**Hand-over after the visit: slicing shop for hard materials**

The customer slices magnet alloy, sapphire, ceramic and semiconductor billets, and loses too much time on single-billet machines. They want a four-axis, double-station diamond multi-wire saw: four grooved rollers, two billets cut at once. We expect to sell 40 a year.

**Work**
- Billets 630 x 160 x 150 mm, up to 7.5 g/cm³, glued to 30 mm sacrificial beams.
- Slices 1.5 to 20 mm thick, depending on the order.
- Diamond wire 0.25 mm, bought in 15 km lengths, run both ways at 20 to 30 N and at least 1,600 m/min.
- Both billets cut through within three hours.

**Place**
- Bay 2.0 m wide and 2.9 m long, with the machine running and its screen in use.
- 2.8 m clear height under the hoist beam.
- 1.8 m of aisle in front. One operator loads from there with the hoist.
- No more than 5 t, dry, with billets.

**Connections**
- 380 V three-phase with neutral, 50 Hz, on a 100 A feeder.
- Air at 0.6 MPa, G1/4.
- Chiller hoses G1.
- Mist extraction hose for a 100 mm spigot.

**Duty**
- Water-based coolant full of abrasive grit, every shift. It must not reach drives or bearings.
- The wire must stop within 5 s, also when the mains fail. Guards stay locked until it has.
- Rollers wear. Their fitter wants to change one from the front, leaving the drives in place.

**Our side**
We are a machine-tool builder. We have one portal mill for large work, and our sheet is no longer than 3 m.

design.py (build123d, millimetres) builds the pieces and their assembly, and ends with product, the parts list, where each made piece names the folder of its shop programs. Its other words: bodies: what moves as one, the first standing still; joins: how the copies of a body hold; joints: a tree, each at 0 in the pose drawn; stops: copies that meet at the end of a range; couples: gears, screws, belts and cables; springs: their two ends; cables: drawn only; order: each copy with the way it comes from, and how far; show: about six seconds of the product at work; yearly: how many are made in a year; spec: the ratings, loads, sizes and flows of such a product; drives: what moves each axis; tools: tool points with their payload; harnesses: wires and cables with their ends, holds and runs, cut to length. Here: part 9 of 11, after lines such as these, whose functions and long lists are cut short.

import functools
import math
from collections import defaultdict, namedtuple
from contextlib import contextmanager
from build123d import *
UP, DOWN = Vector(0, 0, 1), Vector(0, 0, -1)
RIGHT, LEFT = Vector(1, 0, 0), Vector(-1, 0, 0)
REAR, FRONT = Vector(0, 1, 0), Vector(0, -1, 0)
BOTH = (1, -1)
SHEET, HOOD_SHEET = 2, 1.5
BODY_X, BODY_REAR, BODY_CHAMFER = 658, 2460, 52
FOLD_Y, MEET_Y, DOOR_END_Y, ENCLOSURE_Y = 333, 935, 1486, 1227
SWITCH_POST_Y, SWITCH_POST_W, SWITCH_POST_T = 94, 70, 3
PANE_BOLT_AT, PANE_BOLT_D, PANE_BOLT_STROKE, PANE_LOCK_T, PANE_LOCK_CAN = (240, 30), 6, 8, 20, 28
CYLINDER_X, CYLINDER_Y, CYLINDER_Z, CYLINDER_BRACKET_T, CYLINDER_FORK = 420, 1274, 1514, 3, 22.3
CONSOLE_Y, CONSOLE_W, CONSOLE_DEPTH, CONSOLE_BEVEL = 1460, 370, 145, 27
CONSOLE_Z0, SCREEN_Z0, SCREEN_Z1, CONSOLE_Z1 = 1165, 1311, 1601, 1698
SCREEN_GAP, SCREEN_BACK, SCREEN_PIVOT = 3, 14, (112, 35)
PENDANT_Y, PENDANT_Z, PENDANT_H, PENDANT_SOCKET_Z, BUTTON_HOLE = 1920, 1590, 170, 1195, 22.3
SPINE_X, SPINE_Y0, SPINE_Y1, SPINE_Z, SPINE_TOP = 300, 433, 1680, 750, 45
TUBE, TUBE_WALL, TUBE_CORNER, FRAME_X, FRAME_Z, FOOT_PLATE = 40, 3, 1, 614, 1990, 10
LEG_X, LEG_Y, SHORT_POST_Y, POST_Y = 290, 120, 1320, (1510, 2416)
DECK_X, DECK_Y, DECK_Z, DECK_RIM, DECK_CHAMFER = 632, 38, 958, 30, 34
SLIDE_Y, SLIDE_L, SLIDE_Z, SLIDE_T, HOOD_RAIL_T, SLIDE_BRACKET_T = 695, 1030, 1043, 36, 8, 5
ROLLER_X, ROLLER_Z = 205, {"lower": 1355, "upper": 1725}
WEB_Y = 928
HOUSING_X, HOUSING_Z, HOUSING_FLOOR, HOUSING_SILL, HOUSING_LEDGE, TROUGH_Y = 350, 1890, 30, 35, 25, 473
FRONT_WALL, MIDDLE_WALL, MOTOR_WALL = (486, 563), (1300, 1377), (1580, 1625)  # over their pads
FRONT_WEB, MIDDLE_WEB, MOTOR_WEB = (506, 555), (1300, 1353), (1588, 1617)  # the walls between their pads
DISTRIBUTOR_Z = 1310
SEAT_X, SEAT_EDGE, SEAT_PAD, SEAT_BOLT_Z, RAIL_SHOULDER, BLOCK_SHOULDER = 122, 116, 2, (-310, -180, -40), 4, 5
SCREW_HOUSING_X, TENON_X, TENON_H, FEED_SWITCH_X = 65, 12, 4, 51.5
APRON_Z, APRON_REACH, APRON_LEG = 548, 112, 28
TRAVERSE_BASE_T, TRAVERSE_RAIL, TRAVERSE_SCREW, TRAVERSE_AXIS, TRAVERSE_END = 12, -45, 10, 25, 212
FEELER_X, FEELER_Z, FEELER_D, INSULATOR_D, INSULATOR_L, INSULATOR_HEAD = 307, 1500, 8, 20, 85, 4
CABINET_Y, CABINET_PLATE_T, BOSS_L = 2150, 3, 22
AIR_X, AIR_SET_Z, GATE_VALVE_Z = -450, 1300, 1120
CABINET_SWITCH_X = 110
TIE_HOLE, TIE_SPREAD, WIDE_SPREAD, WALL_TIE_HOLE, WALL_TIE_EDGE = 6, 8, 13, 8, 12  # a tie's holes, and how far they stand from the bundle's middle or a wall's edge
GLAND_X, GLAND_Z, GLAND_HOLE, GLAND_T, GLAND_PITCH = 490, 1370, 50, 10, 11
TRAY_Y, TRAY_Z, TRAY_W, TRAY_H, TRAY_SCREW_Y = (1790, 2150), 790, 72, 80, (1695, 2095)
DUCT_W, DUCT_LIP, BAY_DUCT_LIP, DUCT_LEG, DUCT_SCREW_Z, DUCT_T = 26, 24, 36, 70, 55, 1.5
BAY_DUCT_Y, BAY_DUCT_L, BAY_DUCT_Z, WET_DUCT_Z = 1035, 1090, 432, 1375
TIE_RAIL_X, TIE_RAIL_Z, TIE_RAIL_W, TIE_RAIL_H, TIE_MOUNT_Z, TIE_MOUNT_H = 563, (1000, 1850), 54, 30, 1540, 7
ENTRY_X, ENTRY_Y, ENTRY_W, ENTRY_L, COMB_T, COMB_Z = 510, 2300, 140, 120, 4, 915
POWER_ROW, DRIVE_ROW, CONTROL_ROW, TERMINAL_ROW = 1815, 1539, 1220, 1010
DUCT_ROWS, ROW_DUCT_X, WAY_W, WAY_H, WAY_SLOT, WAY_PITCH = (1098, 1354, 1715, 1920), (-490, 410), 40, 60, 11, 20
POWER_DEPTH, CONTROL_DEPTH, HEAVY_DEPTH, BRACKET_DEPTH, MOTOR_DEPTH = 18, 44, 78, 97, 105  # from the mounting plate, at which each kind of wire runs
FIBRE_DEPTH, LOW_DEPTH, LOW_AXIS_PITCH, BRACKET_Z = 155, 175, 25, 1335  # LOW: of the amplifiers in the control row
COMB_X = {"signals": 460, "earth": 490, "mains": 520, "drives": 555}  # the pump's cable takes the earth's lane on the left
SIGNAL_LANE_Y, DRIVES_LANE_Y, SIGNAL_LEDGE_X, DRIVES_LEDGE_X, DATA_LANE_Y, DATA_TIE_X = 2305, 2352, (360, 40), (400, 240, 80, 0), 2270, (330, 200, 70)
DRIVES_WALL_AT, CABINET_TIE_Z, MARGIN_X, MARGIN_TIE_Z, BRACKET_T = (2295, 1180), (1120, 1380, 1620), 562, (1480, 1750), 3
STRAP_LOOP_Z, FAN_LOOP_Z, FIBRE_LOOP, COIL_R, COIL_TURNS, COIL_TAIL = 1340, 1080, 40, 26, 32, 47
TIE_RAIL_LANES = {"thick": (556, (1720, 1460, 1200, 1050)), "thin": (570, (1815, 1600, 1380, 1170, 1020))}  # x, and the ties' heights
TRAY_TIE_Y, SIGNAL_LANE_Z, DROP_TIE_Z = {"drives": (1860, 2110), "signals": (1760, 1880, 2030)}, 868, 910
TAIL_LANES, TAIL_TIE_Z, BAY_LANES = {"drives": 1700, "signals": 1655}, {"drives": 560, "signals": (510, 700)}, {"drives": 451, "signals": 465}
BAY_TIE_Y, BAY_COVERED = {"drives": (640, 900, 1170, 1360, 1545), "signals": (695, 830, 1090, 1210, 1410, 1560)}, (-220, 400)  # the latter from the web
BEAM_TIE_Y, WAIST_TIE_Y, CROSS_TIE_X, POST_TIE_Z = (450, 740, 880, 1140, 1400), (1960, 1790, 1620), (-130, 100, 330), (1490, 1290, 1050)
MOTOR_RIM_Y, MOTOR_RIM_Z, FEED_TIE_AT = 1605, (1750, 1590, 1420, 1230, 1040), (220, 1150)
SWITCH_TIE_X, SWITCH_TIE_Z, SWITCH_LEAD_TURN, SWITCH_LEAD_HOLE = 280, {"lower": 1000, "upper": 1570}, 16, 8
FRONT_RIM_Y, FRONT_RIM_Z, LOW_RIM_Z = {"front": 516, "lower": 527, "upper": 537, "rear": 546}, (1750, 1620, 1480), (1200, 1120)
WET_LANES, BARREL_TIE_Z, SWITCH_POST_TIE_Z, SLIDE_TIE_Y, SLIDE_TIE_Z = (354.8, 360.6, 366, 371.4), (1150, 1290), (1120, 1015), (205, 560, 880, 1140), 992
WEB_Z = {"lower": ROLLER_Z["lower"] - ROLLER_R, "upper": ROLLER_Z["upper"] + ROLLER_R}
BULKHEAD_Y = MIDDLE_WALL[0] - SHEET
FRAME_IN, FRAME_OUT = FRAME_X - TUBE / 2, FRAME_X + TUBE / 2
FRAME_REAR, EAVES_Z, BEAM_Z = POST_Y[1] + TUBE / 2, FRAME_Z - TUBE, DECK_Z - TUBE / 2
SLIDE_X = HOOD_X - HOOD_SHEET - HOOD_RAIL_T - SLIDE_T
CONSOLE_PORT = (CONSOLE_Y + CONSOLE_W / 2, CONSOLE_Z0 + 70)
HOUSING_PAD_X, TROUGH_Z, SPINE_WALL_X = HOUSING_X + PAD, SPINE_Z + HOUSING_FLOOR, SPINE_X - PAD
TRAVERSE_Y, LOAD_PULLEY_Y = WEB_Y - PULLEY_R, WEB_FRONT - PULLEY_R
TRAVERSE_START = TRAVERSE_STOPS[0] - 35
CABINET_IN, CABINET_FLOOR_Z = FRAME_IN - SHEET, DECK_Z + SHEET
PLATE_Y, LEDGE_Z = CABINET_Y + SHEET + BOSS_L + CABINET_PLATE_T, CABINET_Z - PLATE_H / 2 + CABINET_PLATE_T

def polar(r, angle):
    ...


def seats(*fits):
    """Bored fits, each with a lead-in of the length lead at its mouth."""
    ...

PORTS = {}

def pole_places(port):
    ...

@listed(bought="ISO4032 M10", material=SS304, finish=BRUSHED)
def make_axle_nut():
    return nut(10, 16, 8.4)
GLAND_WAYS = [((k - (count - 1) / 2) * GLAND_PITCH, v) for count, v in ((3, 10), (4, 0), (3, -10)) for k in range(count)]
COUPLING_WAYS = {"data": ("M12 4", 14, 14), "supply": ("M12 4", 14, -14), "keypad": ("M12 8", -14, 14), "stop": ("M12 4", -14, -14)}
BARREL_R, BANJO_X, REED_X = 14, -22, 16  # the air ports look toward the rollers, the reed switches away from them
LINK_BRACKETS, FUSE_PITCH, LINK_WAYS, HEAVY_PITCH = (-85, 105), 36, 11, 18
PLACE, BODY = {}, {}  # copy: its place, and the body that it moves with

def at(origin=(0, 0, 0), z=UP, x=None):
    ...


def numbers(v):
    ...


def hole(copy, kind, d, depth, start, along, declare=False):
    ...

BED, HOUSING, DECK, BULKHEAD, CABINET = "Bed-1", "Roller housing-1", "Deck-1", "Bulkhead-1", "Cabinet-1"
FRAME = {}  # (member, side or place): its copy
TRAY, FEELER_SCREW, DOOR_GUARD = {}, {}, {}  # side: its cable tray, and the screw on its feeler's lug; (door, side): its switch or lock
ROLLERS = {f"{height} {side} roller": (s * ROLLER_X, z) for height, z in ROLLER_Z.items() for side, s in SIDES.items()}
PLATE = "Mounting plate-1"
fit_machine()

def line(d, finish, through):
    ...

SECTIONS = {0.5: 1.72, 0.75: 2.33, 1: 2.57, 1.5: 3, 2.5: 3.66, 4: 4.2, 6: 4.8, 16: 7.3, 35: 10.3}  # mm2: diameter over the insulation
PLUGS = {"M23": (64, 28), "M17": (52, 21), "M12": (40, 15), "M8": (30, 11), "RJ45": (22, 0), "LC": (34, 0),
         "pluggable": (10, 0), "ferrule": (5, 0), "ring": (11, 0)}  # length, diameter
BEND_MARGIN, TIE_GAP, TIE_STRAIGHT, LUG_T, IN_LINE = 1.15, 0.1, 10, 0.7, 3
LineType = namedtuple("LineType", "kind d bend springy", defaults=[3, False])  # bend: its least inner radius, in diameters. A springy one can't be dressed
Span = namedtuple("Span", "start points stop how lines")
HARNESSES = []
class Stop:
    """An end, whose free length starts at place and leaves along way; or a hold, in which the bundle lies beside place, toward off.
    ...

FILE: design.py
def mouth(copy, port):
    _, p, out, boss, *_ = PORTS[copy.rpartition("-")[0]][port]
    return Plane(PLACE[copy] * at(p, out) * Pos(0, 0, boss[1] if boss else 0))


def poles(copy, port):
    return [mouth(copy, port).from_local_coords(p) for p in pole_places(PORTS[copy.rpartition("-")[0]][port])]


def termination(name, copy, by, p, out, angled=None, **more):
    length, d = PLUGS.get(by.split()[0], (0, 0))
    entry = {"on": copy, "by": by, "at": numbers(p), "out": numbers(out), **more}
    if angled:
        return Stop({**entry, "exit": numbers(angled)}, p + out * 0.6 * length + angled * d / 2, angled, name=name)
    return Stop(entry, p + out * length, out, name=name)


def end(copy, port="socket", angled=None, **more):
    """At a unit's port. angled: the way the cable leaves an angled plug."""
    ports, face = PORTS[copy.rpartition("-")[0]], mouth(copy, port)
    by, name = ports[port].by, f"{copy} {port}" if len(ports) > 1 else copy
    if by == "ferrule":
        more["pins"] = {str(k): numbers(p) for k, p in enumerate(poles(copy, port), 1)}
    elif by.startswith("pluggable"):
        more.update(row=numbers(face.x_dir), keyed="coding pins")
    elif by.split()[0] in PLUGS:
        more["keyed"] = "marker sleeve"
    return termination(name, copy, by, face.origin, face.z_dir, angled, **more)


def ring_lug(name, copy, thread, p, way, axis):
    stop = termination(name, copy, f"ring {thread}", p, way, row=numbers(axis))
    return Stop(stop.entry, stop.place + axis * LUG_T, way, axis, name, TIE_STRAIGHT)


def lug(stud, way):
    face = mouth(stud, "lug")
    return ring_lug(stud, stud, "M6", face.origin, way, face.z_dir)


def bundle(lines):
    sizes = sorted(line.d for line in lines.values())
    return max(1.2 * math.hypot(*sizes), sum(sizes[-2:])) if len(sizes) > 1 else sizes[0]


def seat(span):
    """How far a tie holds the middle of a bundle off its piece: three lines lie side by side, more are pulled flat."""
    if len(span.lines) < 4:
        return max(line.d for line in span.lines.values()) / 2 + TIE_GAP
    return bundle(span.lines) * (0.465 if "cover" in span.how else 0.36)


def middle_of(places):
    return Vector(*((min(row) + max(row)) / 2 for row in zip(*places)))


def turn_reach(before, after):
    """How far a bend of radius 1 reaches along each leg of a corner."""
    return math.tan(math.radians(min(before.get_angle(after), 135)) / 2)


def led(route, start, stop, r):
    """The corners of a route between two stops. One that is nearly in line with its stop is put in line; else one more turns it there."""
    (a, *points, b), near = route, (route[1], route[-2])
    for k, p, hold in ((0, a, start), (-1, b, stop)) if points else ():
        ahead = p + hold.way * hold.way.dot(points[k] - p)
        if (ahead - points[k]).length < min(IN_LINE, (ahead - p).length / 4):
            points[k] = ahead
    leaving, back = (hold.way if hold.name or hold.way.dot(q - p) > 0 else -hold.way for hold, p, q in zip((start, stop), (a, b), near))
    first, last = a, b
    for _ in range(12):
        first = a + leaving * (start.straight + r * turn_reach(leaving, [*points, last][0] - first))
        last = b + back * (stop.straight + r * turn_reach(back, [first, *points][-1] - last))
    route = [a, first, *points, last, b]
    return [a, *(q for p, q, beyond in zip(route, route[1:], route[2:]) if (q - p).get_angle(beyond - q) > 0.5), b]


def rounded(route, r):
    """Points along a way whose corners are bent to r, or as near it as their legs allow."""
    legs = [b - a for a, b in zip(route, route[1:])]
    reaches = [0, *(turn_reach(u, v) for u, v in zip(legs, legs[1:])), 0]
    points = [route[0]]
    for k in range(1, len(legs)):
        radius = min(r, *(0.99 * legs[j].length / (reaches[j] + reaches[j + 1]) for j in (k - 1, k)))
        u, v = legs[k - 1].normalized(), legs[k].normalized()
        angle, inward = u.get_angle(v), (v - u * u.dot(v)).normalized()
        steps, start = math.ceil(angle / 20), route[k] - u * radius * reaches[k]
        points += [start + u * sine + inward * (radius - cosine) for cosine, sine in (polar(radius, angle * j / steps) for j in range(steps + 1))]
    return [*points, route[-1]]


def turned_round(span):
    return span._replace(start=span.stop, points=span.points[::-1], stop=span.start)


class Harness:
    """A tree of runs, and the lines that find their way through it. Its places are given with x outward on its side."""

    def __init__(self, name, after, side=1):
        self.name, self.after, self.side = name, after, side
        self.spans, self.lines, self.wires, self.cables, self.pins = [], [], [], [], defaultdict(set)
        HARNESSES.append(self)

    def outward(self, p):
        x, y, z = p
        return Vector(self.side * x, y, z)

    def fork(self, p, way, off=(0, 0, 0)):
        return Stop({}, self.outward(p), self.outward(way).normalized(), self.outward(off))

    def tie(self, copy, p, way, off, sheet=0, spread=(-TIE_SPREAD, TIE_SPREAD), straight=TIE_STRAIGHT):
        """On the face at p, which looks toward off: round the whole piece, or through holes in a sheet."""
        p, way, off = map(self.outward, (p, way, off))
        for distance in spread if sheet else ():
            hole(copy, "drill", TIE_HOLE, sheet, p + way.cross(off) * distance, -off)
        return Stop({"tie": copy}, p, way, off, straight=straight)

    def grip(self, gland, p, length):
        return Stop({"by": gland}, self.outward(p), REAR, straight=length / 2 + 1)

    def lay(self, *via, **how):
        """via: ends and holds, with the points between them. how: duct, cover, the radius of a wide sweep, or the slack of a run that moves."""
        marks = [k for k, stop in enumerate(via) if isinstance(stop, Stop)]
        self.spans += [Span(via[a], [self.outward(p) for p in via[a + 1:b]], via[b], how, {}) for a, b in zip(marks, marks[1:])]

    def way(self, start, stop, came_by=None):
        if start is stop:
            return []
        for span in self.spans:
            if span is not came_by and start in (span.start, span.stop):
                rest = self.way(span.stop if span.start is start else span.start, stop, span)
                if rest is not None:
                    return [span, *rest]

    def wire(self, net, start, start_pin, stop, stop_pin, mm2, colour, amps):
        self.lines.append((LineType("wire", SECTIONS[mm2], 2), start, stop))
        self.pins[start].add(str(start_pin))
        self.pins[stop].add(str(stop_pin))
        self.wires.append([net, f"{start.name}.{start_pin}", f"{stop.name}.{stop_pin}", f"{mm2} mm2 {colour}", amps])

    def cable(self, line, start, stop, cores=None):
        self.lines.append((line, start, stop))
        self.cables.append({"kind": line.kind, "d": line.d, "from": start.name, "to": stop.name, **({"cores": cores} if cores else {})})

    def stops(self):
        """The middle of the bundle at each end and hold that something passes."""
        seats = defaultdict(list)
        for k, (line, start, stop) in enumerate(self.lines):
            for span in self.way(start, stop):
                span.lines[k] = line
        for span in (span for span in self.spans if span.lines):
            seats[span.start].append(seat(span))
            seats[span.stop].append(seat(span))
        middles = {stop: stop.place + stop.off * max(heights) for stop, heights in seats.items()}
        for stop, pins in self.pins.items():
            if "pins" in stop.entry:
                middles[stop] += middle_of(stop.entry["pins"][pin] for pin in pins) - Vector(stop.entry["at"])
        return middles

    def runs(self, middles):
        """Each span that carries something, with its corners and their radius. A fork at which nothing branches is left out."""
        spans = [span for span in self.spans if span.lines]
        for fork in (stop for stop in middles if not stop.entry):
            meeting = [span if span.stop is fork else turned_round(span) for span in spans if fork in (span.start, span.stop)]
            if len(meeting) == 2:
                first, second = sorted(meeting, key=lambda span: -(span.start.place - fork.place).length)
                spans = [span for span in spans if fork not in (span.start, span.stop)]
                spans.append(first._replace(points=first.points + second.points[::-1], stop=second.start))
        for span in spans:
            r = span.how.get("radius") or BEND_MARGIN * (max(line.bend * line.d for line in span.lines.values()) + bundle(span.lines) / 2)
            yield span, led([middles[span.start], *span.points, middles[span.stop]], span.start, span.stop, r), r

    def entry(self):
        middles, names, runs = self.stops(), {}, []
        for span, route, r in self.runs(middles):
            for stop in (span.start, span.stop):
                names.setdefault(stop, stop.name or f"{next(iter(stop.entry), 'fork')} {len(names)}")
            how, bent = {key: value for key, value in span.how.items() if key != "radius"}, rounded(route, r)
            dressed = "duct" in how or not ("slack" in how or any(line.springy for line in span.lines.values()))
            length = math.ceil(sum((b - a).length for a, b in zip(bent, bent[1:])) * 1.003 + how.pop("slack", 0))
            if "duct" in how:
                how["in"] = how.pop("duct")
            elif not dressed and len(span.lines) > 3:
                how["cover"] = "ties"
            points = [[round(c, 2 if dressed else 1) for c in p] for p in (route if dressed else bent)[1:-1]]
            runs.append({"via": [names[span.start], length, *points, names[span.stop]], **how, **({"dressed": True} if dressed else {})})
        return {"name": self.name, "after": self.after, "ends": {name: stop.entry for stop, name in names.items() if stop.name},
                "holds": {name: {**stop.entry, "at": numbers(middles[stop]), "along": numbers(stop.way)} for stop, name in names.items() if not stop.name},
                "runs": runs, "wires": self.wires, "cables": self.cables}


def link(name, after, line, start, *via, side=1, **how):
    """A harness of one ready-made cable, fibre or hose."""
    h = Harness(name, after, side)
    h.lay(start, *via, **how)
    h.cable(line, start, via[-1])


def on_side(piece, s):
    return f"{piece}-{BOTH.index(s) + 1}"


# ================================================================ wiring of the machine
# Each cable is plugged at its unit and drawn, by its open end, to the cabinet. Motor cables, signals and air keep to ways of their own.
# Mains, 380 V three-phase with neutral and earth, 72 A at full load: gland, main switch, line filter and 80 A breaker, all with a neutral pole, then two
#   contactors in series and the link supply (64 A), by cores of 35 mm2. A short tap of 6 mm2 feeds the pump's starter (1.1 kW, 2.6 A).
# 220 V: one phase and the neutral from the breaker over the control breaker (10 A) to the power supply and the fan.
# DC link, 600 V, 68 A: two cores of 35 mm2 to the link fuses, and from its own pair of fuses to each Main amplifier (4 mm2, 10 A, fused 20),
#   Tension amplifier (1.5 mm2, 4 A, fused 10), Small amplifier and the link converter (1.5 mm2, fused 6).
#   Rollers and spools return 100 kJ at each reversal, which the link supply feeds back to the mains.
# With the mains lost, the link supply signals it and the controller brakes rollers and spools together in 4 s. That holds the link up, and with it all ten
#   amplifiers and, by the link converter, the 24 V (1 kJ); the chopper burns the rest in the braking resistor, outside the cabinet.
# The cabinet loses 2.3 kW at most; 540 m3/h through fan and outlet filter hold its air 12 K over the room's. Its doors have gaskets and need a key;
#   if one opens, its switch has the safety relay stop the drives and trip the main switch, and the chopper empties the link.
# 24 V, 10 A, with its minus earthed, from power supply and link converter in parallel. The circuit protector shares it out: 6 A to the amplifiers' logic
#   and the brakes, 4 A each to controller and safety relay, 2 A each to the right strip, the left strip and the screen.
# One hybrid cable a motor carries power, encoder and brake. Main amplifiers 1 to 3 drive the right rollers and spool, 6 to 4 the left ones;
#   each Tension amplifier drives an arm, and each Small amplifier a feed and a traverse. The controller commands them by fibre.
# The detector board (24 V, 40 mA) reads the two feeler rods; its relay opens an input of the controller when the wire breaks.
#   The return is wire, spool, the spool motor's shaft brush, earth, and the 24 V minus.
# Earth: from the main switch over the line filter to the earth bar, on to each unit and both strips, and from these to the frame, the cabinet's walls and its doors.
# The safety relay reads four chains of two channels: six stop buttons; the seven doors; hood and pane; the cabinet's doors. It also reads the pendant's
#   enabling switch and key, the gate's reed switches and the dump valve. It has the drives braked, then drops both contactors and the gate's air.
#   Springs lock the guards, also with the power off; it frees them at standstill. With one open no drive has torque, unless the pendant's key is at
#   set-up and its enabling switch is held half way: then the wire runs at 2 m/min, slides at 6 mm/s, and the arms at 20 degrees/s and 2 N m at most.
#   The gate has air only while hood and pane are locked; cutting speed and the pump need it down.

MAIN_CABLE, TENSION_CABLE, FEED_CABLE, TRAVERSE_CABLE = (LineType(f"4x{mm2} screened hybrid servo cable, PUR", d, 5, True)
                                                         for mm2, d in ((2.5, 12.6), (1, 10), (0.5, 8), (0.5, 7)))
RESISTOR_CABLE, PUMP_CABLE, FAN_CABLE = LineType("3x4 screened silicone cable", 12, 5, True), LineType("4x1.5 PUR cable", 9, 3, True), LineType("3x1 flex cable", 7, 3, True)
SUPPLY_CABLE = LineType("5x35 rubber cable", 28, 3, True)
SENSOR_CABLE, LOCK_CABLE, ANALOGUE_CABLE = LineType("4x0.34 PUR cable", 4.7), LineType("8x0.25 PUR cable", 5.9), LineType("4x0.25 screened PUR cable", 5, 5)
SWITCH_LEAD, LOAD_CABLE, PENDANT_CABLE = LineType("3x0.14 PUR cable", 3.3), LineType("2x0.75 PUR cable", 5), LineType("12x0.14 PUR cable", 5.9)
DATA_CABLE, FIBRE = LineType("Cat5e robot cable", 5.8, 4, True), LineType("fibre", 2.2, 14, True)
MAIN_HOSE, HOSE, CAP_TUBE = (LineType(f"PU hose {d}x{bore}", d, 3, True) for d, bore in ((8, 5.5), (6, 4), (4, 2.5)))
CORE_COLOURS = {4: "brown white blue black".split(), 8: "white brown green yellow grey pink blue red".split(),
                12: "brown blue white green pink yellow black grey red violet grey-pink red-blue".split()}  # IEC 60947-5-2, DIN 47100
PHASES, EARTH = {"L1": "brown", "L2": "black", "L3": "grey"}, "green-yellow"
MOTOR_PINS = {"M23": ("1", "4", "3", "2", "A", "B", "C", "D"), "M17": ("A", "C", "B", "PE", "1", "2", "3", "4")}  # U, V, W, earth, brake, data
WIDE, SWEEP = (-WIDE_SPREAD, WIDE_SPREAD), 75
BENCH, UNCOVERED, REAR_SHUT = "Main amplifier-6", "Gate valve-1", "@rear panel"  # the steps after which wiring is laid
STRIP_NETS = {s: [] for s in BOTH}  # the net on each terminal, from the middle outward
EARTH_TERMINALS = {"door": 133, "frame": 139}  # these and the screens' terminals are joined by their rail


def comb_tie(h, lane, off, spread=WIDE):
    return h.tie(on_side("Cable entry", h.side), (COMB_X[lane], ENTRY_Y + off.Y * COMB_T / 2, COMB_Z), UP, off, COMB_T, spread)


def cabinet_tie(h, y, z, spread=(-TIE_SPREAD, TIE_SPREAD)):
    return h.tie(CABINET, (CABINET_IN, y, z), UP, LEFT, SHEET, spread)


def rail_ties(h, lane):
    x, heights = TIE_RAIL_LANES[lane]
    return [h.tie(on_side("Tie rail", h.side), (x, CABINET_Y - TIE_RAIL_H, z), UP, FRONT, SHEET, (x - TIE_RAIL_X, TIE_RAIL_X - x))
            for z in heights if h.side > 0 or z < AIR_SET_Z]


def wall_hole(h, x, y, z):
    """Through the housing's front wall or motor wall, whichever is at y."""
    face, back = FRONT_WEB if y < WEB_Y else (MOTOR_WALL[1], MOTOR_WEB[0])
    hole(HOUSING, "drill", WALL_TIE_HOLE, abs(back - face), h.outward((x, face, z)), REAR * math.copysign(1, back - face))


def rim_tie(h, y, z):
    wall_hole(h, HOUSING_X - WALL_TIE_EDGE, y, z)
    return h.tie(HOUSING, (HOUSING_X, y, z), UP, RIGHT)


def wall_tie(h, x, z, off):
    for e in BOTH:
        wall_hole(h, x, MOTOR_WALL[1], z + e * WIDE_SPREAD)
    return h.tie(HOUSING, (x, MOTOR_WEB[off.Y > 0], z), RIGHT, off)


def post_tie(h, z, off):
    return h.tie(FRAME["post", h.side], (FRAME_X, POST_Y[0] + off.Y * TUBE / 2, z), UP, off)


def barrel_tie(h, z, angle):
    """angle: from outward toward the rear."""
    off = Vector(polar(1, angle))
    return h.tie(on_side("Cylinder barrel", h.side), Vector(CYLINDER_X, CYLINDER_Y, z) + off * BARREL_R, UP, off)


def bracket_ties(h, off):
    x = SLIDE_X - SLIDE_BRACKET_T * (off.X < 0)
    return [h.tie(on_side("Slide bracket", h.side), (x, y, SLIDE_TIE_Z), REAR, off, SLIDE_BRACKET_T) for y in SLIDE_TIE_Y]


def bay_holds(h, lane, spread=(-TIE_SPREAD, TIE_SPREAD)):
    """On the duct's lip, and its runs between them. Behind the traverse and the spool's motor the cables lie loose."""
    duct, holds = on_side("Bay duct", h.side), []
    for y in BAY_TIE_Y[lane]:
        p, covered = (SPINE_WALL_X + DUCT_W - DUCT_T, y, BAY_LANES[lane]), BAY_COVERED[0] < h.side * (y - WEB_Y) < BAY_COVERED[1]
        holds.append(h.fork(p, REAR, LEFT) if covered else h.tie(duct, p, REAR, LEFT, DUCT_T, spread))
    h.lay(*holds, duct=duct)
    return holds


def gland_way(h, k, line):
    u, v = GLAND_WAYS[k]
    gland = f"{'Right' if h.side > 0 else 'Left'} line gland-1"
    hole(gland, "drill", line.d, 2 * GLAND_T, h.outward((GLAND_X + u, BULKHEAD_Y - GLAND_T, GLAND_Z + v)), REAR)
    return h.grip(gland, (GLAND_X + u, BULKHEAD_Y, GLAND_Z + v), 2 * GLAND_T)


def along_wet_duct(h, lane, line, start, *points):
    """Into a lane of the duct at its front, and over the lip at its rear to the gland's middle row."""
    x, z, over, way = WET_LANES[lane], WET_DUCT_Z + DUCT_T + line.d / 2 + TIE_GAP, WET_DUCT_Z + DUCT_LIP + 12, gland_way(h, 3 + lane, line)
    y, gland_x = BULKHEAD_Y - 190 - 6 * lane, abs(way.place.X)
    h.lay(start, *points, (x, points[-1][1] + 25, z), (x, y - 60, z), (x, y, over), (x + 45, y + 40, over), (gland_x, y + 110, GLAND_Z), way, duct=on_side("Wet duct", h.side))
    return way


@functools.cache
def strip_poles(s, face):
    tiers = [sorted(poles(on_side("Terminal strip", s), f"{face} {tier}"), key=lambda p: abs(p.X)) for tier in range(2)]
    return [p for column in zip(*tiers) for p in column]


def strip_end(s, face, numbered, out):
    places = {str(k): strip_poles(s, face)[k - 1] for k in numbered}
    return termination(f"X{BOTH.index(s) + 1} {face} {numbered[0]}", on_side("Terminal strip", s), "ferrule", middle_of(places.values()), out,
                       pins={k: numbers(p) for k, p in places.items()})


def field_end(s, nets):
    """The next free terminals of a side's strip."""
    first = len(STRIP_NETS[s]) + 1
    STRIP_NETS[s] += [*nets, *[None] * (len(nets) % 2)]
    return strip_end(s, "field", range(first, first + len(nets)), REAR)


def cores_of(line, nets):
    """nets: from pin 1 onward; a screen takes the next pin. Gives the net, pin and colour of each core."""
    colours = CORE_COLOURS[min(size for size in CORE_COLOURS if size >= len(nets))]
    return [*((net, str(k + 1), colours[k]) for k, net in enumerate(nets) if net), *[("SCREEN", str(len(nets) + 1), "screen")] * ("screened" in line.kind)]


def to_strip(h, unit, line, nets, amps, lead_to):
    """lead_to: gives the way to the cable's terminals."""
    cores = cores_of(line, nets)
    strip = field_end(h.side, [net for net, *_ in cores])
    h.lay(*lead_to(abs(strip.place.X)), strip)
    h.cable(line, unit, strip, [[net, pin, terminal, colour, amps * (net != "SCREEN")] for (net, pin, colour), terminal in zip(cores, strip.entry["pins"])])


def supply(s):
    return tuple(f"{pole}_{'RIGHT' if s > 0 else 'LEFT'}" for pole in ("+24V", "0V"))


def contacts(chain, k, s):
    """Both channels, in and out, of the k-th contact in a safety chain. The stop chain starts at the relay's test outputs, the others at the supply."""
    return [supply(s)[0] if j == 0 and chain != "STOP" else f"{chain}_{channel}{j}" for channel in "AB" for j in (k, k + 1)]


def lock_nets(chain, k, s, name):
    (a_in, a_out, b_in, b_out), (plus, minus) = contacts(chain, k, s), supply(s)
    return [b_in, plus, a_out, b_out, f"{name}_LOCKED", a_in, minus, f"UNLOCK_{chain}"]


def sensor_nets(s, name):
    return [supply(s)[0], None, supply(s)[1], name]


STOP_CHAIN = ["right bay", "front", "console", "pendant", "left panel", "left bay"]
DOOR_CHAIN = [*((door, s) for s in BOTH for door in ("side", "folding", "corner")), ("service", -1)]


def stop_nets(place):
    return contacts("STOP", STOP_CHAIN.index(place), 1)


SCREEN_NETS, KEYPAD_NETS = ["+24V_SCREEN", None, "0V_SCREEN"], [supply(1)[0], "START", "HALT", "OPEN", "RESET", None, None, None]
PENDANT_NETS = [*supply(1), *stop_nets("pendant"), "ENABLE_A", "ENABLE_B", "SET_UP", "JOG_AXIS", "JOG_PLUS", "JOG_MINUS"]


# ---------------------------------------------------------------- motors

def motor_cable(h, name, line, plug, amplifier, amps, brake=False):
    """The encoder's pair also feeds it."""
    pins, name = MOTOR_PINS[plug.entry["by"].split()[0]], name.upper().replace(" ", "_")
    cores = [*((f"{name}_{phase}", colour, amps) for phase, colour in zip("UVW", PHASES.values())), ("PE", EARTH, 0),
             *((f"{name}_BRAKE{pole}" * brake, f"{colour} 0.34 mm2", 0.3) for pole, colour in zip("+-", ("red", "blue"))),
             *((f"{name}_DATA{pole}", f"{colour} 0.25 mm2", 0.15) for pole, colour in zip("+-", ("white", "violet"))), ("SCREEN", "screen", 0)]
    h.cable(line, plug, amplifier, [[net, pin, str(k), *rest] for k, (pin, (net, *rest)) in enumerate(zip((*pins, "shell"), cores), 1) if net])


def drives_in_cabinet(h, comb):
    """Up the side wall and along the brackets under the main amplifiers, or along the ledge to the small ones. Gives their ends."""
    s, y = h.side, PLATE_Y + BRACKET_DEPTH
    mains = [f"Main amplifier-{k}" for k in ((1, 2, 3) if s > 0 else (6, 5, 4))]
    ends = {name: end(copy, "motor") for name, copy in zip((*ROLLER_Z, "spool"), mains)}
    ends.update(tension=end(on_side("Tension amplifier", s), "motor"), **{axis: end(on_side("Small amplifier", s), axis) for axis in ("feed", "traverse")})
    wall = cabinet_tie(h, *DRIVES_WALL_AT, WIDE)
    brackets = [h.tie(copy, (s * PLACE[copy].position.X, y, BRACKET_Z), RIGHT, REAR, BRACKET_T, WIDE) for copy in mains[:2]]
    ledge = [h.tie(PLATE, (x, DRIVES_LANE_Y, LEDGE_Z), RIGHT, UP, CABINET_PLATE_T) for x in DRIVES_LEDGE_X[:1 if s > 0 else None]]
    if s > 0:
        ends["resistor"] = end("Link supply-1", "resistor")
        outer, first = (h.tie("Link supply-1", (PLACE["Link supply-1"].position.X - x, y, BRACKET_Z + lift), RIGHT, REAR, BRACKET_T, WIDE)
                        for x, lift in zip(LINK_BRACKETS, (15, 0)))
        h.lay(wall, (CABINET_IN - 15, y + 17, BRACKET_Z + 24), outer, first)
        h.lay(outer, (ends["resistor"].place.X, y + 8, BRACKET_Z - 20), ends["resistor"])
    else:
        first = h.fork((CABINET_IN - 72, y + 16, BRACKET_Z - 25), (-2, 0, 1))  # clear of the side wall
        h.lay(wall, first)
    h.lay(comb, (COMB_X["drives"], ENTRY_Y + 20, LEDGE_Z + 20), wall)
    h.lay(first, *brackets)
    for hold, name in zip((first, *brackets), ends):
        h.lay(hold, *[(s * ends[name].place.X, y + 8, BRACKET_Z)] * bool(hold.entry), ends[name])
    h.lay(comb, (COMB_X["drives"], ENTRY_Y + 16, LEDGE_Z + 22), *ledge)
    for hold, name in ((comb if s > 0 else ledge[-2], "tension"), (ledge[-1], "feed"), (ledge[-1], "traverse")):
        x, y, _ = h.outward(ends[name].place)
        h.lay(hold, *[(x, y, LEDGE_Z + 5)] * (hold is not comb), ends[name], radius=SWEEP)
    return ends


def drives_in_bay(h, side, tray, ends):
    """In the duct at the foot of the spine to the rear, and up the tray's tail."""
    s, duct, (tail_y, z), leg_x = h.side, on_side("Bay duct", h.side), (TAIL_LANES["drives"], BAY_LANES["drives"]), SPINE_WALL_X + 7
    lip_x = SPINE_WALL_X + DUCT_W
    ties = bay_holds(h, "drives")
    tail, fork = h.tie(TRAY[s], (FRAME_IN - SHEET, tail_y, TAIL_TIE_Z["drives"]), UP, LEFT, SHEET, WIDE), h.fork((lip_x + 110, tail_y, z), RIGHT)
    h.lay(ties[-1], (lip_x - 8, tail_y, z), fork, (FRAME_IN - 14, tail_y, z), tail, (FRAME_IN - 22, tail_y, TRAY_Z + 20), tray)
    spool, traverse = end(on_side("Spool motor case", s), angled=LEFT * s), end(on_side("Traverse motor case", s), angled=DOWN)
    (x, y, top), (_, spool_y, spool_z) = h.outward(traverse.place), spool.place
    h.lay(traverse, (x, y, top - 55), (leg_x, y, top - 80), (leg_x, y + 20, z), next(tie for tie in ties if tie.place.Y > y + 100))
    if s > 0:
        tension, beside = end("Tension motor case-1", angled=REAR), h.tie(duct, (lip_x, ties[-1].place.Y, z), REAR, RIGHT)
        x, y, top = tension.place
        h.lay(tension, (x, y + 75, top), (lip_x - 8, SPINE_Y0 + 70, top - 160), (lip_x - 8, SPINE_Y0 + 70, z), ties[0])
        h.lay(spool, (lip_x + 20, spool_y, spool_z), (lip_x + 7, spool_y + 40, z), beside, (lip_x + 7, tail_y, z), fork)
    else:
        tension = end("Tension motor case-2", angled=REAR)
        h.lay(tension, (abs(tension.place.X), tail_y - 60, tension.place.Z), (FRAME_IN - 38, TRAY_Y[0] - 50, TRAY_Z + 20), tray)
        h.lay(spool, (lip_x - 9, spool_y, spool_z), (lip_x - 9, spool_y, z), ties[0])
    for name, line, plug, amps in (("spool", MAIN_CABLE, spool, 12), ("tension", TENSION_CABLE, tension, 5), ("traverse", TRAVERSE_CABLE, traverse, 0.8)):
        motor_cable(h, f"{side} {name}", line, plug, ends[name], amps)


def lay_drives(side, s):
    """Down the motor wall's rim, along the floor of the tray and up through the rear half of the cable entry."""
    h = Harness(f"{side.capitalize()} drives", UNCOVERED, s)
    tray_x, rim_y, comb = FRAME_IN - TRAY_W / 2, MOTOR_RIM_Y, comb_tie(h, "drives", REAR)
    rim = [rim_tie(h, rim_y, z) for z in MOTOR_RIM_Z[s > 0:]]
    tray = [h.tie(TRAY[s], (tray_x, y, TRAY_Z + SHEET), REAR, UP, SHEET, WIDE) for y in TRAY_TIE_Y["drives"]]
    under_comb = (COMB_X["drives"], ENTRY_Y + 20, TRAY_Z + 20)
    h.lay(*rim, (HOUSING_X + 15, rim_y, DECK_Z - 20), (tray_x, TRAY_Y[0] - 30, TRAY_Z + 20), *tray, under_comb, comb)
    ends = drives_in_cabinet(h, comb)
    for height, z in ROLLER_Z.items():
        plug = end(f"Main motor case-{[*ROLLERS].index(f'{height} {side} roller') + 1}", angled=FRONT)
        h.lay(plug, (HOUSING_X + 14, rim_y, z), next(tie for tie in rim if tie.place.Z < z))
        motor_cable(h, f"{height} {side} roller", MAIN_CABLE, plug, ends[height], 12)
    if s > 0:
        station, feed, z = "lower", end("Feed motor case-1", angled=DOWN), FEED_TIE_AT[1]
        h.lay(feed, (0, feed.place.Y, z), (FEED_TIE_AT[0] - 80, MOTOR_WALL[1] + 4, z), wall_tie(h, *FEED_TIE_AT, REAR), (HOUSING_X + 16, MOTOR_WALL[1] + 4, z), rim[-1])
        resistor, rail = end("Braking resistor-1", "lead"), rail_ties(h, "thick")
        x, y, _ = rail[0].place + FRONT * 6
        h.lay(resistor, (x, y, resistor.place.Z), *rail, (x - 12, y, TRAY_Z + 30), under_comb, comb)
        cores = (("BRAKE+", "1", "1", "brown", 17), ("BRAKE-", "2", "2", "black", 17), ("PE", "3", "3", EARTH, 0), ("SCREEN", "shell", "4", "screen", 0))
        h.cable(RESISTOR_CABLE, resistor, ends["resistor"], [list(core) for core in cores])
    else:
        station, feed = "upper", end("Feed motor case-2", angled=LEFT)
        wall_hole(h, FEED_TIE_AT[0], rim_y, HOUSING_Z - WALL_TIE_EDGE)
        h.lay(feed, h.tie(HOUSING, (FEED_TIE_AT[0], rim_y, HOUSING_Z), RIGHT, UP), (HOUSING_X + 5, rim_y, HOUSING_Z + 5), rim[0])
    motor_cable(h, f"{station} feed", FEED_CABLE, feed, ends["feed"], 1.5, brake=True)
    drives_in_bay(h, side, tray[0], ends)


# ---------------------------------------------------------------- signals

def signals_in_wet_room(h, side, fork, signal):
    """fork: behind the gland."""
    s, hand, (plus, minus) = h.side, side.upper(), supply(h.side)
    ways = []
    for lane, (height, z) in enumerate(ROLLER_Z.items(), 1):
        sensor, y = end(f"Bearing sensor-{[*ROLLERS].index(f'{height} {side} roller') + 1}", angled=RIGHT * s), FRONT_RIM_Y[height]
        ties = [rim_tie(h, y, tie_z) for tie_z in FRONT_RIM_Z if tie_z < z + 150]
        _, plug_y, plug_z = sensor.place
        over = ties[0].place.Z + 70
        h.lay(sensor, (HOUSING_X + 25, plug_y, plug_z), (HOUSING_X + 22, y - 30, over + 10), *ties)
        ways.append(along_wet_duct(h, lane, ANALOGUE_CABLE, ties[-1], (WET_LANES[lane], y, WET_DUCT_Z + 50)))
        signal(sensor, ANALOGUE_CABLE, [plus, f"{height.upper()}_{hand}_BEARING"], 0.02)
    for k, (position, port, way_k, z) in enumerate((("UP", "upper reed", 1, GLAND_Z + 45), ("DOWN", "lower reed", 8, GLAND_Z - 28))):
        reed, way = end(on_side("Cylinder barrel", s), port), gland_way(h, way_k, SWITCH_LEAD)
        ties = [barrel_tie(h, tie_z, 0) for tie_z in BARREL_TIE_Z[:k]]
        h.lay(reed, *ties, (CYLINDER_X + REED_X, CYLINDER_Y, z), (GLAND_X - 8, CYLINDER_Y - 22, z), (GLAND_X, CYLINDER_Y - 18, way.place.Z), way)
        ways.append(way)
        signal(reed, SWITCH_LEAD, sensor_nets(s, f"{hand}_GATE_{position}"), 0.02)
    if s < 0:
        lamp, ties = end("Work lamp-1", "lead"), [rim_tie(h, FRONT_RIM_Y["rear"], z) for z in FRONT_RIM_Z]
        h.lay(lamp, (HOUSING_X - 70, lamp.place.Y, lamp.place.Z - 8), (HOUSING_X + 3, FRONT_RIM_Y["rear"], HOUSING_Z - 60), *ties)
        ways.append(along_wet_duct(h, 3, LOAD_CABLE, ties[-1], (WET_LANES[3], FRONT_RIM_Y["rear"], WET_DUCT_Z + 50)))
        signal(lamp, LOAD_CABLE, ["LAMP", None, minus], 0.8)
    else:
        station, tie = end("Stop station-3"), rim_tie(h, FRONT_RIM_Y["rear"], LOW_RIM_Z[0])
        x, y, lip_z = HOUSING_X + DUCT_W, FRONT_WALL[1] + 25, WET_DUCT_Z + DUCT_LIP + 14
        lip = h.tie("Wet duct-1", (x, y, WET_DUCT_Z + DUCT_LIP / 2), UP, RIGHT, DUCT_T)
        h.lay(station, (x + 28, station.place.Y, station.place.Z), (x + 18, FRONT_RIM_Y["rear"], station.place.Z + 60), tie, (x + 8, y, DISTRIBUTOR_Z), lip)
        ways.append(along_wet_duct(h, 3, SENSOR_CABLE, lip, (x + 2.5, y, lip_z), (WET_LANES[3], y + 50, lip_z)))
        signal(station, SENSOR_CABLE, stop_nets("front"))
        hood, pane, y = end("Guard lock-1"), end("Pane lock-1", angled=DOWN), CYLINDER_Y - 24
        hood_way, pane_way = (gland_way(h, k, LOCK_CABLE) for k in (2, 9))
        h.lay(hood, (hood.place.X, y, hood_way.place.Z), (hood_way.place.X, y, hood_way.place.Z), hood_way)
        post = [h.tie("Switch post-1", (PANE_BOLT_AT[0], SWITCH_POST_Y + SWITCH_POST_T, z), UP, REAR) for z in SWITCH_POST_TIE_Z]
        low, barrel = DECK_Z + 22, [barrel_tie(h, z, -50) for z in BARREL_TIE_Z]
        h.lay(pane, *post, (PANE_BOLT_AT[0], SWITCH_POST_Y + SWITCH_POST_T + 3, low), (SLIDE_X - 70, LEG_Y, low), (SLIDE_X + 5, SLIDE_Y - SLIDE_L / 2 - 15, low),
              *bracket_ties(h, RIGHT), (SLIDE_X + 4, ENCLOSURE_Y + 8, low), (CYLINDER_X + 40, y - 10, low), *barrel, (pane_way.place.X, y - 10, pane_way.place.Z), pane_way)
        ways += [hood_way, pane_way]
        for k, (lock, name) in enumerate(((hood, "HOOD"), (pane, "PANE"))):
            signal(lock, LOCK_CABLE, lock_nets("HOOD", k, s, name), 0.35)
    for way in ways:
        h.lay(way, fork)

def signals_in_bay(h, side, tray, signal):
    """Under the deck along the side beam, and in the bay duct above the motor cables."""
    s, hand, (plus, minus) = h.side, side.upper(), supply(h.side)
    beam = [h.tie(FRAME["side beam", s], (FRAME_IN, y, BEAM_Z), REAR, LEFT, TUBE_WALL) for y in BEAM_TIE_Y]
    h.lay(*beam, (FRAME_IN - 8, POST_Y[0] + 10, BEAM_Z), (FRAME_IN - 10, POST_Y[0] + 100, SIGNAL_LANE_Z), tray)

    def next_tie(ties, y):
        return next(tie for tie in ties if tie.place.Y > y + 50)

    for door in ("corner", "folding", "side"):
        guard, k = end(DOOR_GUARD[door, s], angled=REAR), DOOR_CHAIN.index((door, s))
        h.lay(guard, next_tie(beam, guard.place.Y))
        signal(guard, *((SENSOR_CABLE, contacts("DOORS", k, s)) if door == "corner" else (LOCK_CABLE, lock_nets("DOORS", k, s, f"{hand}_{door.upper()}"), 0.35)))
    cell, station = end(on_side("Load cell", s)), end(on_side("Stop station", s), angled=UP)
    (x, y, z), turn_y = h.outward(cell.place), cell.place.Y + 45 * s
    h.lay(cell, (x, turn_y, z), (FRAME_IN - 8, turn_y, BEAM_Z - 8), next_tie(beam, turn_y))
    signal(cell, ANALOGUE_CABLE, [plus, f"{hand}_TENSION+", minus, f"{hand}_TENSION-"])
    x, y, _ = h.outward(station.place)
    h.lay(station, (x + 12, y, BEAM_Z + 6), (FRAME_IN - 14, y, BEAM_Z + 6), next_tie(beam, y))
    signal(station, SENSOR_CABLE, stop_nets(f"{side} bay"))

    (tail_y, z), lip_x = (TAIL_LANES["signals"], BAY_LANES["signals"]), SPINE_WALL_X + DUCT_W - DUCT_T
    duct, tail = bay_holds(h, "signals", [TIE_SPREAD * -s]), [h.tie(TRAY[s], (FRAME_IN - SHEET, tail_y, tie_z), UP, LEFT, SHEET) for tie_z in TAIL_TIE_Z["signals"]]
    h.lay(duct[-1], (lip_x - 4, tail_y, z), (FRAME_IN - 5, tail_y, z), *tail, (FRAME_IN - 5, tail_y, SIGNAL_LANE_Z), tray)
    for k, (edge, e) in enumerate(((TRAVERSE_END, 1), (TRAVERSE_START, -1)), 5 + 2 * BOTH.index(s)):
        switch, y = end(f"Limit switch-{k}", "lead"), WEB_Y + s * (TRAVERSE_Y + edge - WEB_Y)
        x, apron, slope = abs(switch.place.X), on_side("Traverse apron", s), Vector(-s, 0, 1).normalized()
        on_edge = Vector(x, y, APRON_Z + x - SPINE_WALL_X)
        hole(apron, "drill", TIE_HOLE, 4 * DUCT_T, h.outward(on_edge) + FRONT * s * e * TIE_SPREAD + slope * 2 * DUCT_T, -slope)
        y += 2 * s * e
        h.lay(switch, (x, y, switch.place.Z), h.tie(apron, on_edge, UP, REAR * s * e), (lip_x - 6, y, z + 40), (lip_x - 6, y, z), next_tie(duct, y))
        signal(switch, SWITCH_LEAD, sensor_nets(s, f"{hand}_TRAVERSE_{'REAR' if s * e > 0 else 'FRONT'}"), 0.02)
    if s > 0:
        pump = end("Grease pump-1", angled=DOWN)
        h.lay(pump, (lip_x - 4, pump.place.Y, z + 60), (lip_x - 4, pump.place.Y, z), duct[0])
        signal(pump, SENSOR_CABLE, ["GREASE", None, minus, "GREASE_LOW"], 1)


def feed_switch_lead(onward, copy, seat_copy, nets):
    """The switch's own lead goes through the seat's rib, and then takes a field-wired plug. Gives the socket of the cable onward."""
    h, switch = Harness(f"{copy} lead", copy), end(copy, "lead")
    _, y, z = turn = switch.place + switch.way * SWITCH_LEAD_TURN
    hole(seat_copy, "drill", SWITCH_LEAD_HOLE, SEAT_X + 1 - FEED_SWITCH_X, (SEAT_X + 1, y, z), LEFT)
    plug, socket = (termination(name, seat_copy, "M8 4", Vector(SEAT_X + 45, y, z), out, keyed="marker sleeve", mates=mate)
                    for name, out, mate in (("Plug", LEFT, f"{onward.name}.{copy}"), (copy, RIGHT, f"{h.name}.Plug")))
    del plug.entry["on"], socket.entry["on"]
    plug.entry["fitted_in_place"] = True
    h.lay(switch, turn, plug)
    h.cable(SWITCH_LEAD, switch, plug, [[net, pin, pin, colour, 0.02] for net, pin, colour in cores_of(SWITCH_LEAD, nets)])
    return socket


def right_signals(h, post, drops, tray_end, signal):
    """Feed switches, console, pendant and the resistor's switch. Gives the screen's data plug."""
    for k, station in enumerate(WEB_Z):
        tie = wall_tie(h, SWITCH_TIE_X, SWITCH_TIE_Z[station], FRONT)
        for j, limit in enumerate(("BOTTOM", "TOP"), 1):
            nets = sensor_nets(1, f"{station.upper()}_FEED_{limit}")
            plug = feed_switch_lead(h, f"Limit switch-{2 * k + j}", f"Feed seat-{k + 1}", nets)
            h.lay(plug, tie)
            signal(plug, SWITCH_LEAD, nets, 0.02)
        past_rim = (HOUSING_X + 45, MOTOR_WEB[0] - 6, tie.place.Z)
        if station == "upper":
            h.lay(tie, past_rim, (FRAME_X, POST_Y[0] - 36, tie.place.Z - 15), post_tie(h, POST_TIE_Z[0], FRONT), post)
        else:
            h.lay(tie, past_rim, (FRAME_IN - 10, drops[0].place.Y, tie.place.Z - 30), drops[0])
    plugs = {way: end("Console coupling-1", f"inner {way}", after="Console coupling-1") for way in COUPLING_WAYS}
    fork = h.fork((FRAME_IN - 26, CONSOLE_PORT[0], CONSOLE_PORT[1] - 110), UP)
    for plug in plugs.values():
        h.lay(plug, (FRAME_IN - 26 - (plug.place.Z - CONSOLE_PORT[1]) / 2, plug.place.Y, plug.place.Z), fork)
    h.lay(fork, drops[0])
    pendant, thermal, rail = end("Pendant socket-1", after="@right upper panel"), end("Braking resistor-1", "switch"), rail_ties(h, "thin")
    h.lay(pendant, pendant.place + LEFT * 28, drops[1])
    x, y, _ = rail[0].place + FRONT * 3
    h.lay(thermal, (x, y, thermal.place.Z), *rail, (x + 6, y, SIGNAL_LANE_Z + 10), tray_end)
    signal(plugs["supply"], LOAD_CABLE, SCREEN_NETS, 0.75)
    signal(plugs["keypad"], LOCK_CABLE, KEYPAD_NETS)
    signal(plugs["stop"], SENSOR_CABLE, stop_nets("console"))
    signal(pendant, PENDANT_CABLE, PENDANT_NETS)
    signal(thermal, LOAD_CABLE, [supply(1)[0], None, "RESISTOR_COOL"])
    return plugs["data"]


def left_signals(h, drop, tray_end, under_comb, signal):
    """Stop button, service door, and what watches coolant and air."""
    plus, minus = supply(-1)
    button, leak, lock = end("Stop button-2", after="@left upper panel"), end("Leak probe-1", angled=UP), end(DOOR_GUARD["service", -1])
    h.lay(button, h.outward(button.place) + LEFT * 22, drop)
    signal(button, SENSOR_CABLE, stop_nets("left panel"))
    y, z = MOTOR_WALL[1] + 8, SWITCH_TIE_Z["lower"]
    h.lay(leak, (abs(leak.place.X), y, z), wall_tie(h, SWITCH_TIE_X, z, REAR), (HOUSING_X + 10, y, z), (FRAME_IN - 10, drop.place.Y, z - 30), drop)
    signal(leak, SENSOR_CABLE, sensor_nets(-1, "LEAK"))
    h.lay(lock, h.outward(lock.place) + LEFT * 30, *under_comb)
    signal(lock, LOCK_CABLE, lock_nets("DOORS", DOOR_CHAIN.index(("service", -1)), -1, "SERVICE"), 0.35)
    y, z = CABINET_Y + 30, DECK_Z - TUBE
    beam = [h.tie(FRAME["cross beam", "cabinet"], (x, y, z), RIGHT, DOWN, TUBE_WALL) for x in CROSS_TIE_X]
    h.lay(*beam, (COMB_X["signals"] - 30, y, z - 6), *under_comb)
    for name, switch, tie in (("LEVEL", end("Level switch-1"), beam[0]), ("FLOW", end("Flow switch-1", angled=REAR), beam[-1])):
        x, _, height = h.outward(switch.place)
        h.lay(switch, (x, y, height), (x, y, z - 8), tie)
        signal(switch, SENSOR_CABLE, sensor_nets(-1, name))
    rail = rail_ties(h, "thin")
    x, y, _ = h.outward(rail[0].place) + FRONT * 5
    h.lay(*rail, (x + 6, y, SIGNAL_LANE_Z + 10), tray_end)
    for copy, port, nets, amps in (("Air set-1", "switch", sensor_nets(-1, "AIR"), 0.05), ("Air set-1", "valve", [plus, "DUMP_SHUT", minus, "DUMP"], 0.15),
                                   ("Gate valve-1", "socket", [None, "GATE_LOWER", minus, "GATE_RAISE"], 0.1)):
        plug = end(copy, port, LEFT)
        h.lay(plug, (x, plug.place.Y, plug.place.Z), next(tie for tie in rail if tie.place.Z < plug.place.Z - 50))
        signal(plug, SENSOR_CABLE, nets, amps)


def lay_signals(side, s):
    """Down the post's front, along the tray's leg, up through the front half of the cable entry, and along the ledge to the strip."""
    h = Harness(f"{side.capitalize()} signals", UNCOVERED, s)
    leg_x, comb = FRAME_IN - SHEET, comb_tie(h, "signals", FRONT)
    ledge = {x: h.tie(PLATE, (x, SIGNAL_LANE_Y, LEDGE_Z), RIGHT, UP, CABINET_PLATE_T, WIDE, 4) if k % 5 == 0 else h.fork((x, SIGNAL_LANE_Y, LEDGE_Z), RIGHT, UP)
             for k, x in enumerate(range(*SIGNAL_LEDGE_X, -WAY_PITCH))}

    def from_ledge(x):
        return [ledge[min(place for place in ledge if place > x + 35)]]

    def signal(unit, line, nets, amps=0.05):
        to_strip(h, unit, line, nets, amps, from_ledge)

    gland, behind = h.fork((GLAND_X + 7, BULKHEAD_Y + 85, GLAND_Z), REAR), h.fork((GLAND_X + 65, POST_Y[0] - 45, GLAND_Z), (2, 1, 0))
    post = [post_tie(h, z, FRONT) for z in POST_TIE_Z[1:]]
    tray = [h.tie(TRAY[s], (leg_x, y, SIGNAL_LANE_Z), REAR, LEFT, SHEET, WIDE) for y in TRAY_TIE_Y["signals"]]
    tray_end, under_comb = h.fork((leg_x - 18, TRAY_Y[1] + 25, SIGNAL_LANE_Z), REAR), [(COMB_X["signals"], ENTRY_Y - 12, SIGNAL_LANE_Z - 8), comb]
    h.lay(gland, behind, (FRAME_X, POST_Y[0] - 28, GLAND_Z - 15), *post, (FRAME_IN - 16, POST_Y[0] - 28, DECK_Z + 25), (FRAME_IN - 14, POST_Y[0] + 90, SIGNAL_LANE_Z),
          *tray, tray_end, *under_comb, (COMB_X["signals"], ENTRY_Y - 12, LEDGE_Z + 34), *ledge.values())
    drops = [h.tie(TRAY[s], (leg_x, y, DROP_TIE_Z), UP, LEFT, SHEET) for y in (CONSOLE_PORT[0] + 10, PENDANT_Y)[:1 + (s > 0)]]
    for drop in drops:
        h.lay(drop, (leg_x - 4, drop.place.Y, SIGNAL_LANE_Z), next(tie for tie in tray if tie.place.Y > drop.place.Y + 50))
    signals_in_wet_room(h, side, gland, signal)
    signals_in_bay(h, side, tray[0], signal)
    net, y = f"{side.upper()}_FEELER", MIDDLE_WALL[1] + INSULATOR_HEAD
    feeler, strip = ring_lug("Feeler", FEELER_SCREW[s], "M4", Vector(s * FEELER_X, y, FEELER_Z), RIGHT * s, REAR), field_end(s, [net])
    h.lay(feeler, (HOUSING_X + 50, y + 8, FEELER_Z), (GLAND_X + 15, y + 35, GLAND_Z + 25), behind)
    h.lay(*from_ledge(abs(strip.place.X)), strip)
    h.wire(net, feeler, 1, strip, *strip.entry["pins"], 0.75, "white", 0.01)
    if s > 0:
        plug, socket = right_signals(h, post[0], drops, tray_end, signal), end("Controller-1", "data")
        x, y, z = socket.place + REAR * 35
        h.lay(comb, (COMB_X["signals"], ENTRY_Y - 16, LEDGE_Z + 8), *(h.tie(PLATE, (tie_x, DATA_LANE_Y, LEDGE_Z), RIGHT, UP, CABINET_PLATE_T) for tie_x in DATA_TIE_X),
              (0, DATA_LANE_Y, LEDGE_Z + 3), (0, y - 20, z - 130), (x, y + 5, z - 70), (x, y + 5, z), socket)
        h.cable(DATA_CABLE, plug, socket)
    else:
        left_signals(h, drops[0], tray_end, under_comb, signal)


def lay_cabinet_switch(side, s):
    h, switch = Harness(f"{side.capitalize()} cabinet switch", UNCOVERED, s), end(on_side("Cabinet switch", s), "lead")
    x, y, z = CABINET_SWITCH_X, switch.place.Y - 20, TERMINAL_ROW + 8
    to_strip(h, switch, SENSOR_CABLE, contacts("CABINET", BOTH.index(s), s), 0.05,
             lambda column: [switch, (x, y, switch.place.Z), (x, y, z), (x, DRIVES_LANE_Y - 20, z), (column, SIGNAL_LANE_Y - 25, z - 10)])


def coiled_cord(height):
    """The corners of a coiled cord, eight to a turn. It opens out from its axis over the first six, and closes over the last."""
    n = 8 * COIL_TURNS
    for k in range(n + 1):
        opened, closing = min(k / 6, 1), min((n - k) / 6, 1)
        tails = COIL_TAIL * (1 - (1 - opened) ** 1.5 + (1 - closing) ** 1.5)
        yield (*polar(COIL_R * math.sin(min(opened, closing) * math.pi / 2), 45 * k), tails + (height - 2 * COIL_TAIL) * k / n)


def lay_console():
    """The screen's cables twist in its lower pivot. All have the slack to be plugged before coupling plate and screen snap in."""
    def outer(way):
        return end("Console coupling-1", f"outer {way}")

    def cores(line, nets, amps, pins=None):
        return [[net, pin, (pins or {}).get(pin, pin), colour, amps] for net, pin, colour in cores_of(line, nets)]

    h, (x, y, _) = Harness("Screen", "@console cap"), Vector(BODY_X, CONSOLE_Y) + SCREEN_PIVOT
    floor_z, back_x, middle = CONSOLE_Z0 + SHEET, BODY_X + SCREEN_BACK + SHEET, (SCREEN_Z0 + SCREEN_Z1) / 2
    floor = h.tie("Console plate-1", (x, y + 55, floor_z), REAR, UP, SHEET)
    back = h.tie("Screen back-1", (back_x, y + 35, middle + 20), UP, RIGHT, SHEET)
    h.lay(floor, (x, y, floor_z + 6), (x, y, SCREEN_Z0 + 35), (back_x + 15, y + 25, middle - 70), back, slack=2)
    for k, (way, line, ways_cores) in enumerate((("data", DATA_CABLE, None), ("supply", LOAD_CABLE, cores(LOAD_CABLE, SCREEN_NETS, 0.75, {"3": "2"})))):
        plug, socket = outer(way), end("Touch screen-1", way)
        h.lay(plug, (x + 12, plug.place.Y, plug.place.Z), (x + 12, y + 100, floor_z + 10), floor, slack=10)
        top = SCREEN_Z1 - 25 - 25 * k
        h.lay(back, (back_x + 8, back.place.Y, top), (back_x + 12, socket.place.Y, top), (back_x + 12, socket.place.Y, socket.place.Z), socket, slack=5)
        h.cable(line, plug, socket, ways_cores)
    keypad, keys_y, stop_y, z = end("Keypad-1", "lead"), outer("keypad").place.Y, outer("stop").place.Y, SCREEN_Z0 - 20
    keys_loop = [(x - 15, keys_y, z), (x - 35, keypad.place.Y + 45, z), (x - 20, keypad.place.Y + 25, keypad.place.Z)]
    stop_loop = [(x + 10, stop_y, floor_z + 12), (x - 30, stop_y + 40, floor_z + 12)]
    for name, plug, loop, unit, line, nets in (("Keypad", outer("keypad"), keys_loop, keypad, LOCK_CABLE, KEYPAD_NETS),
                                               ("Console stop", outer("stop"), stop_loop, end("Stop button-1"), SENSOR_CABLE, stop_nets("console"))):
        h = Harness(name, "@console cap")
        h.lay(plug, *loop, unit, slack=5)
        h.cable(line, plug, unit, cores(line, nets, 0.05))
    h, plug, pendant = Harness("Pendant", "Pendant-1"), end("Pendant socket-1", "lead"), end("Pendant-1", "lead")
    h.lay(plug, *(plug.place + UP * 8 + p for p in coiled_cord(pendant.place.Z - plug.place.Z - 16)), pendant)
    h.cable(PENDANT_CABLE, plug, pendant, cores(PENDANT_CABLE, PENDANT_NETS, 0.05))


# ---------------------------------------------------------------- mains, earth, pump and fan

def mains_wires(h, start, stop, suffix, amps, *more):
    """The phases, and more nets with their size and colour."""
    for k, (net, mm2, colour) in enumerate([*((f"{phase}_{suffix}", 35, colour) for phase, colour in PHASES.items()), *more], 1):
        h.wire(net, start, k, stop, k, mm2, colour, amps if k < 4 else 0 if net == "PE" else 3)


def pin_to_pin(*cores):
    """cores: net, colour and amps, from pin 1 onward."""
    return [[net, str(k), str(k), *rest] for k, (net, *rest) in enumerate(cores, 1)]
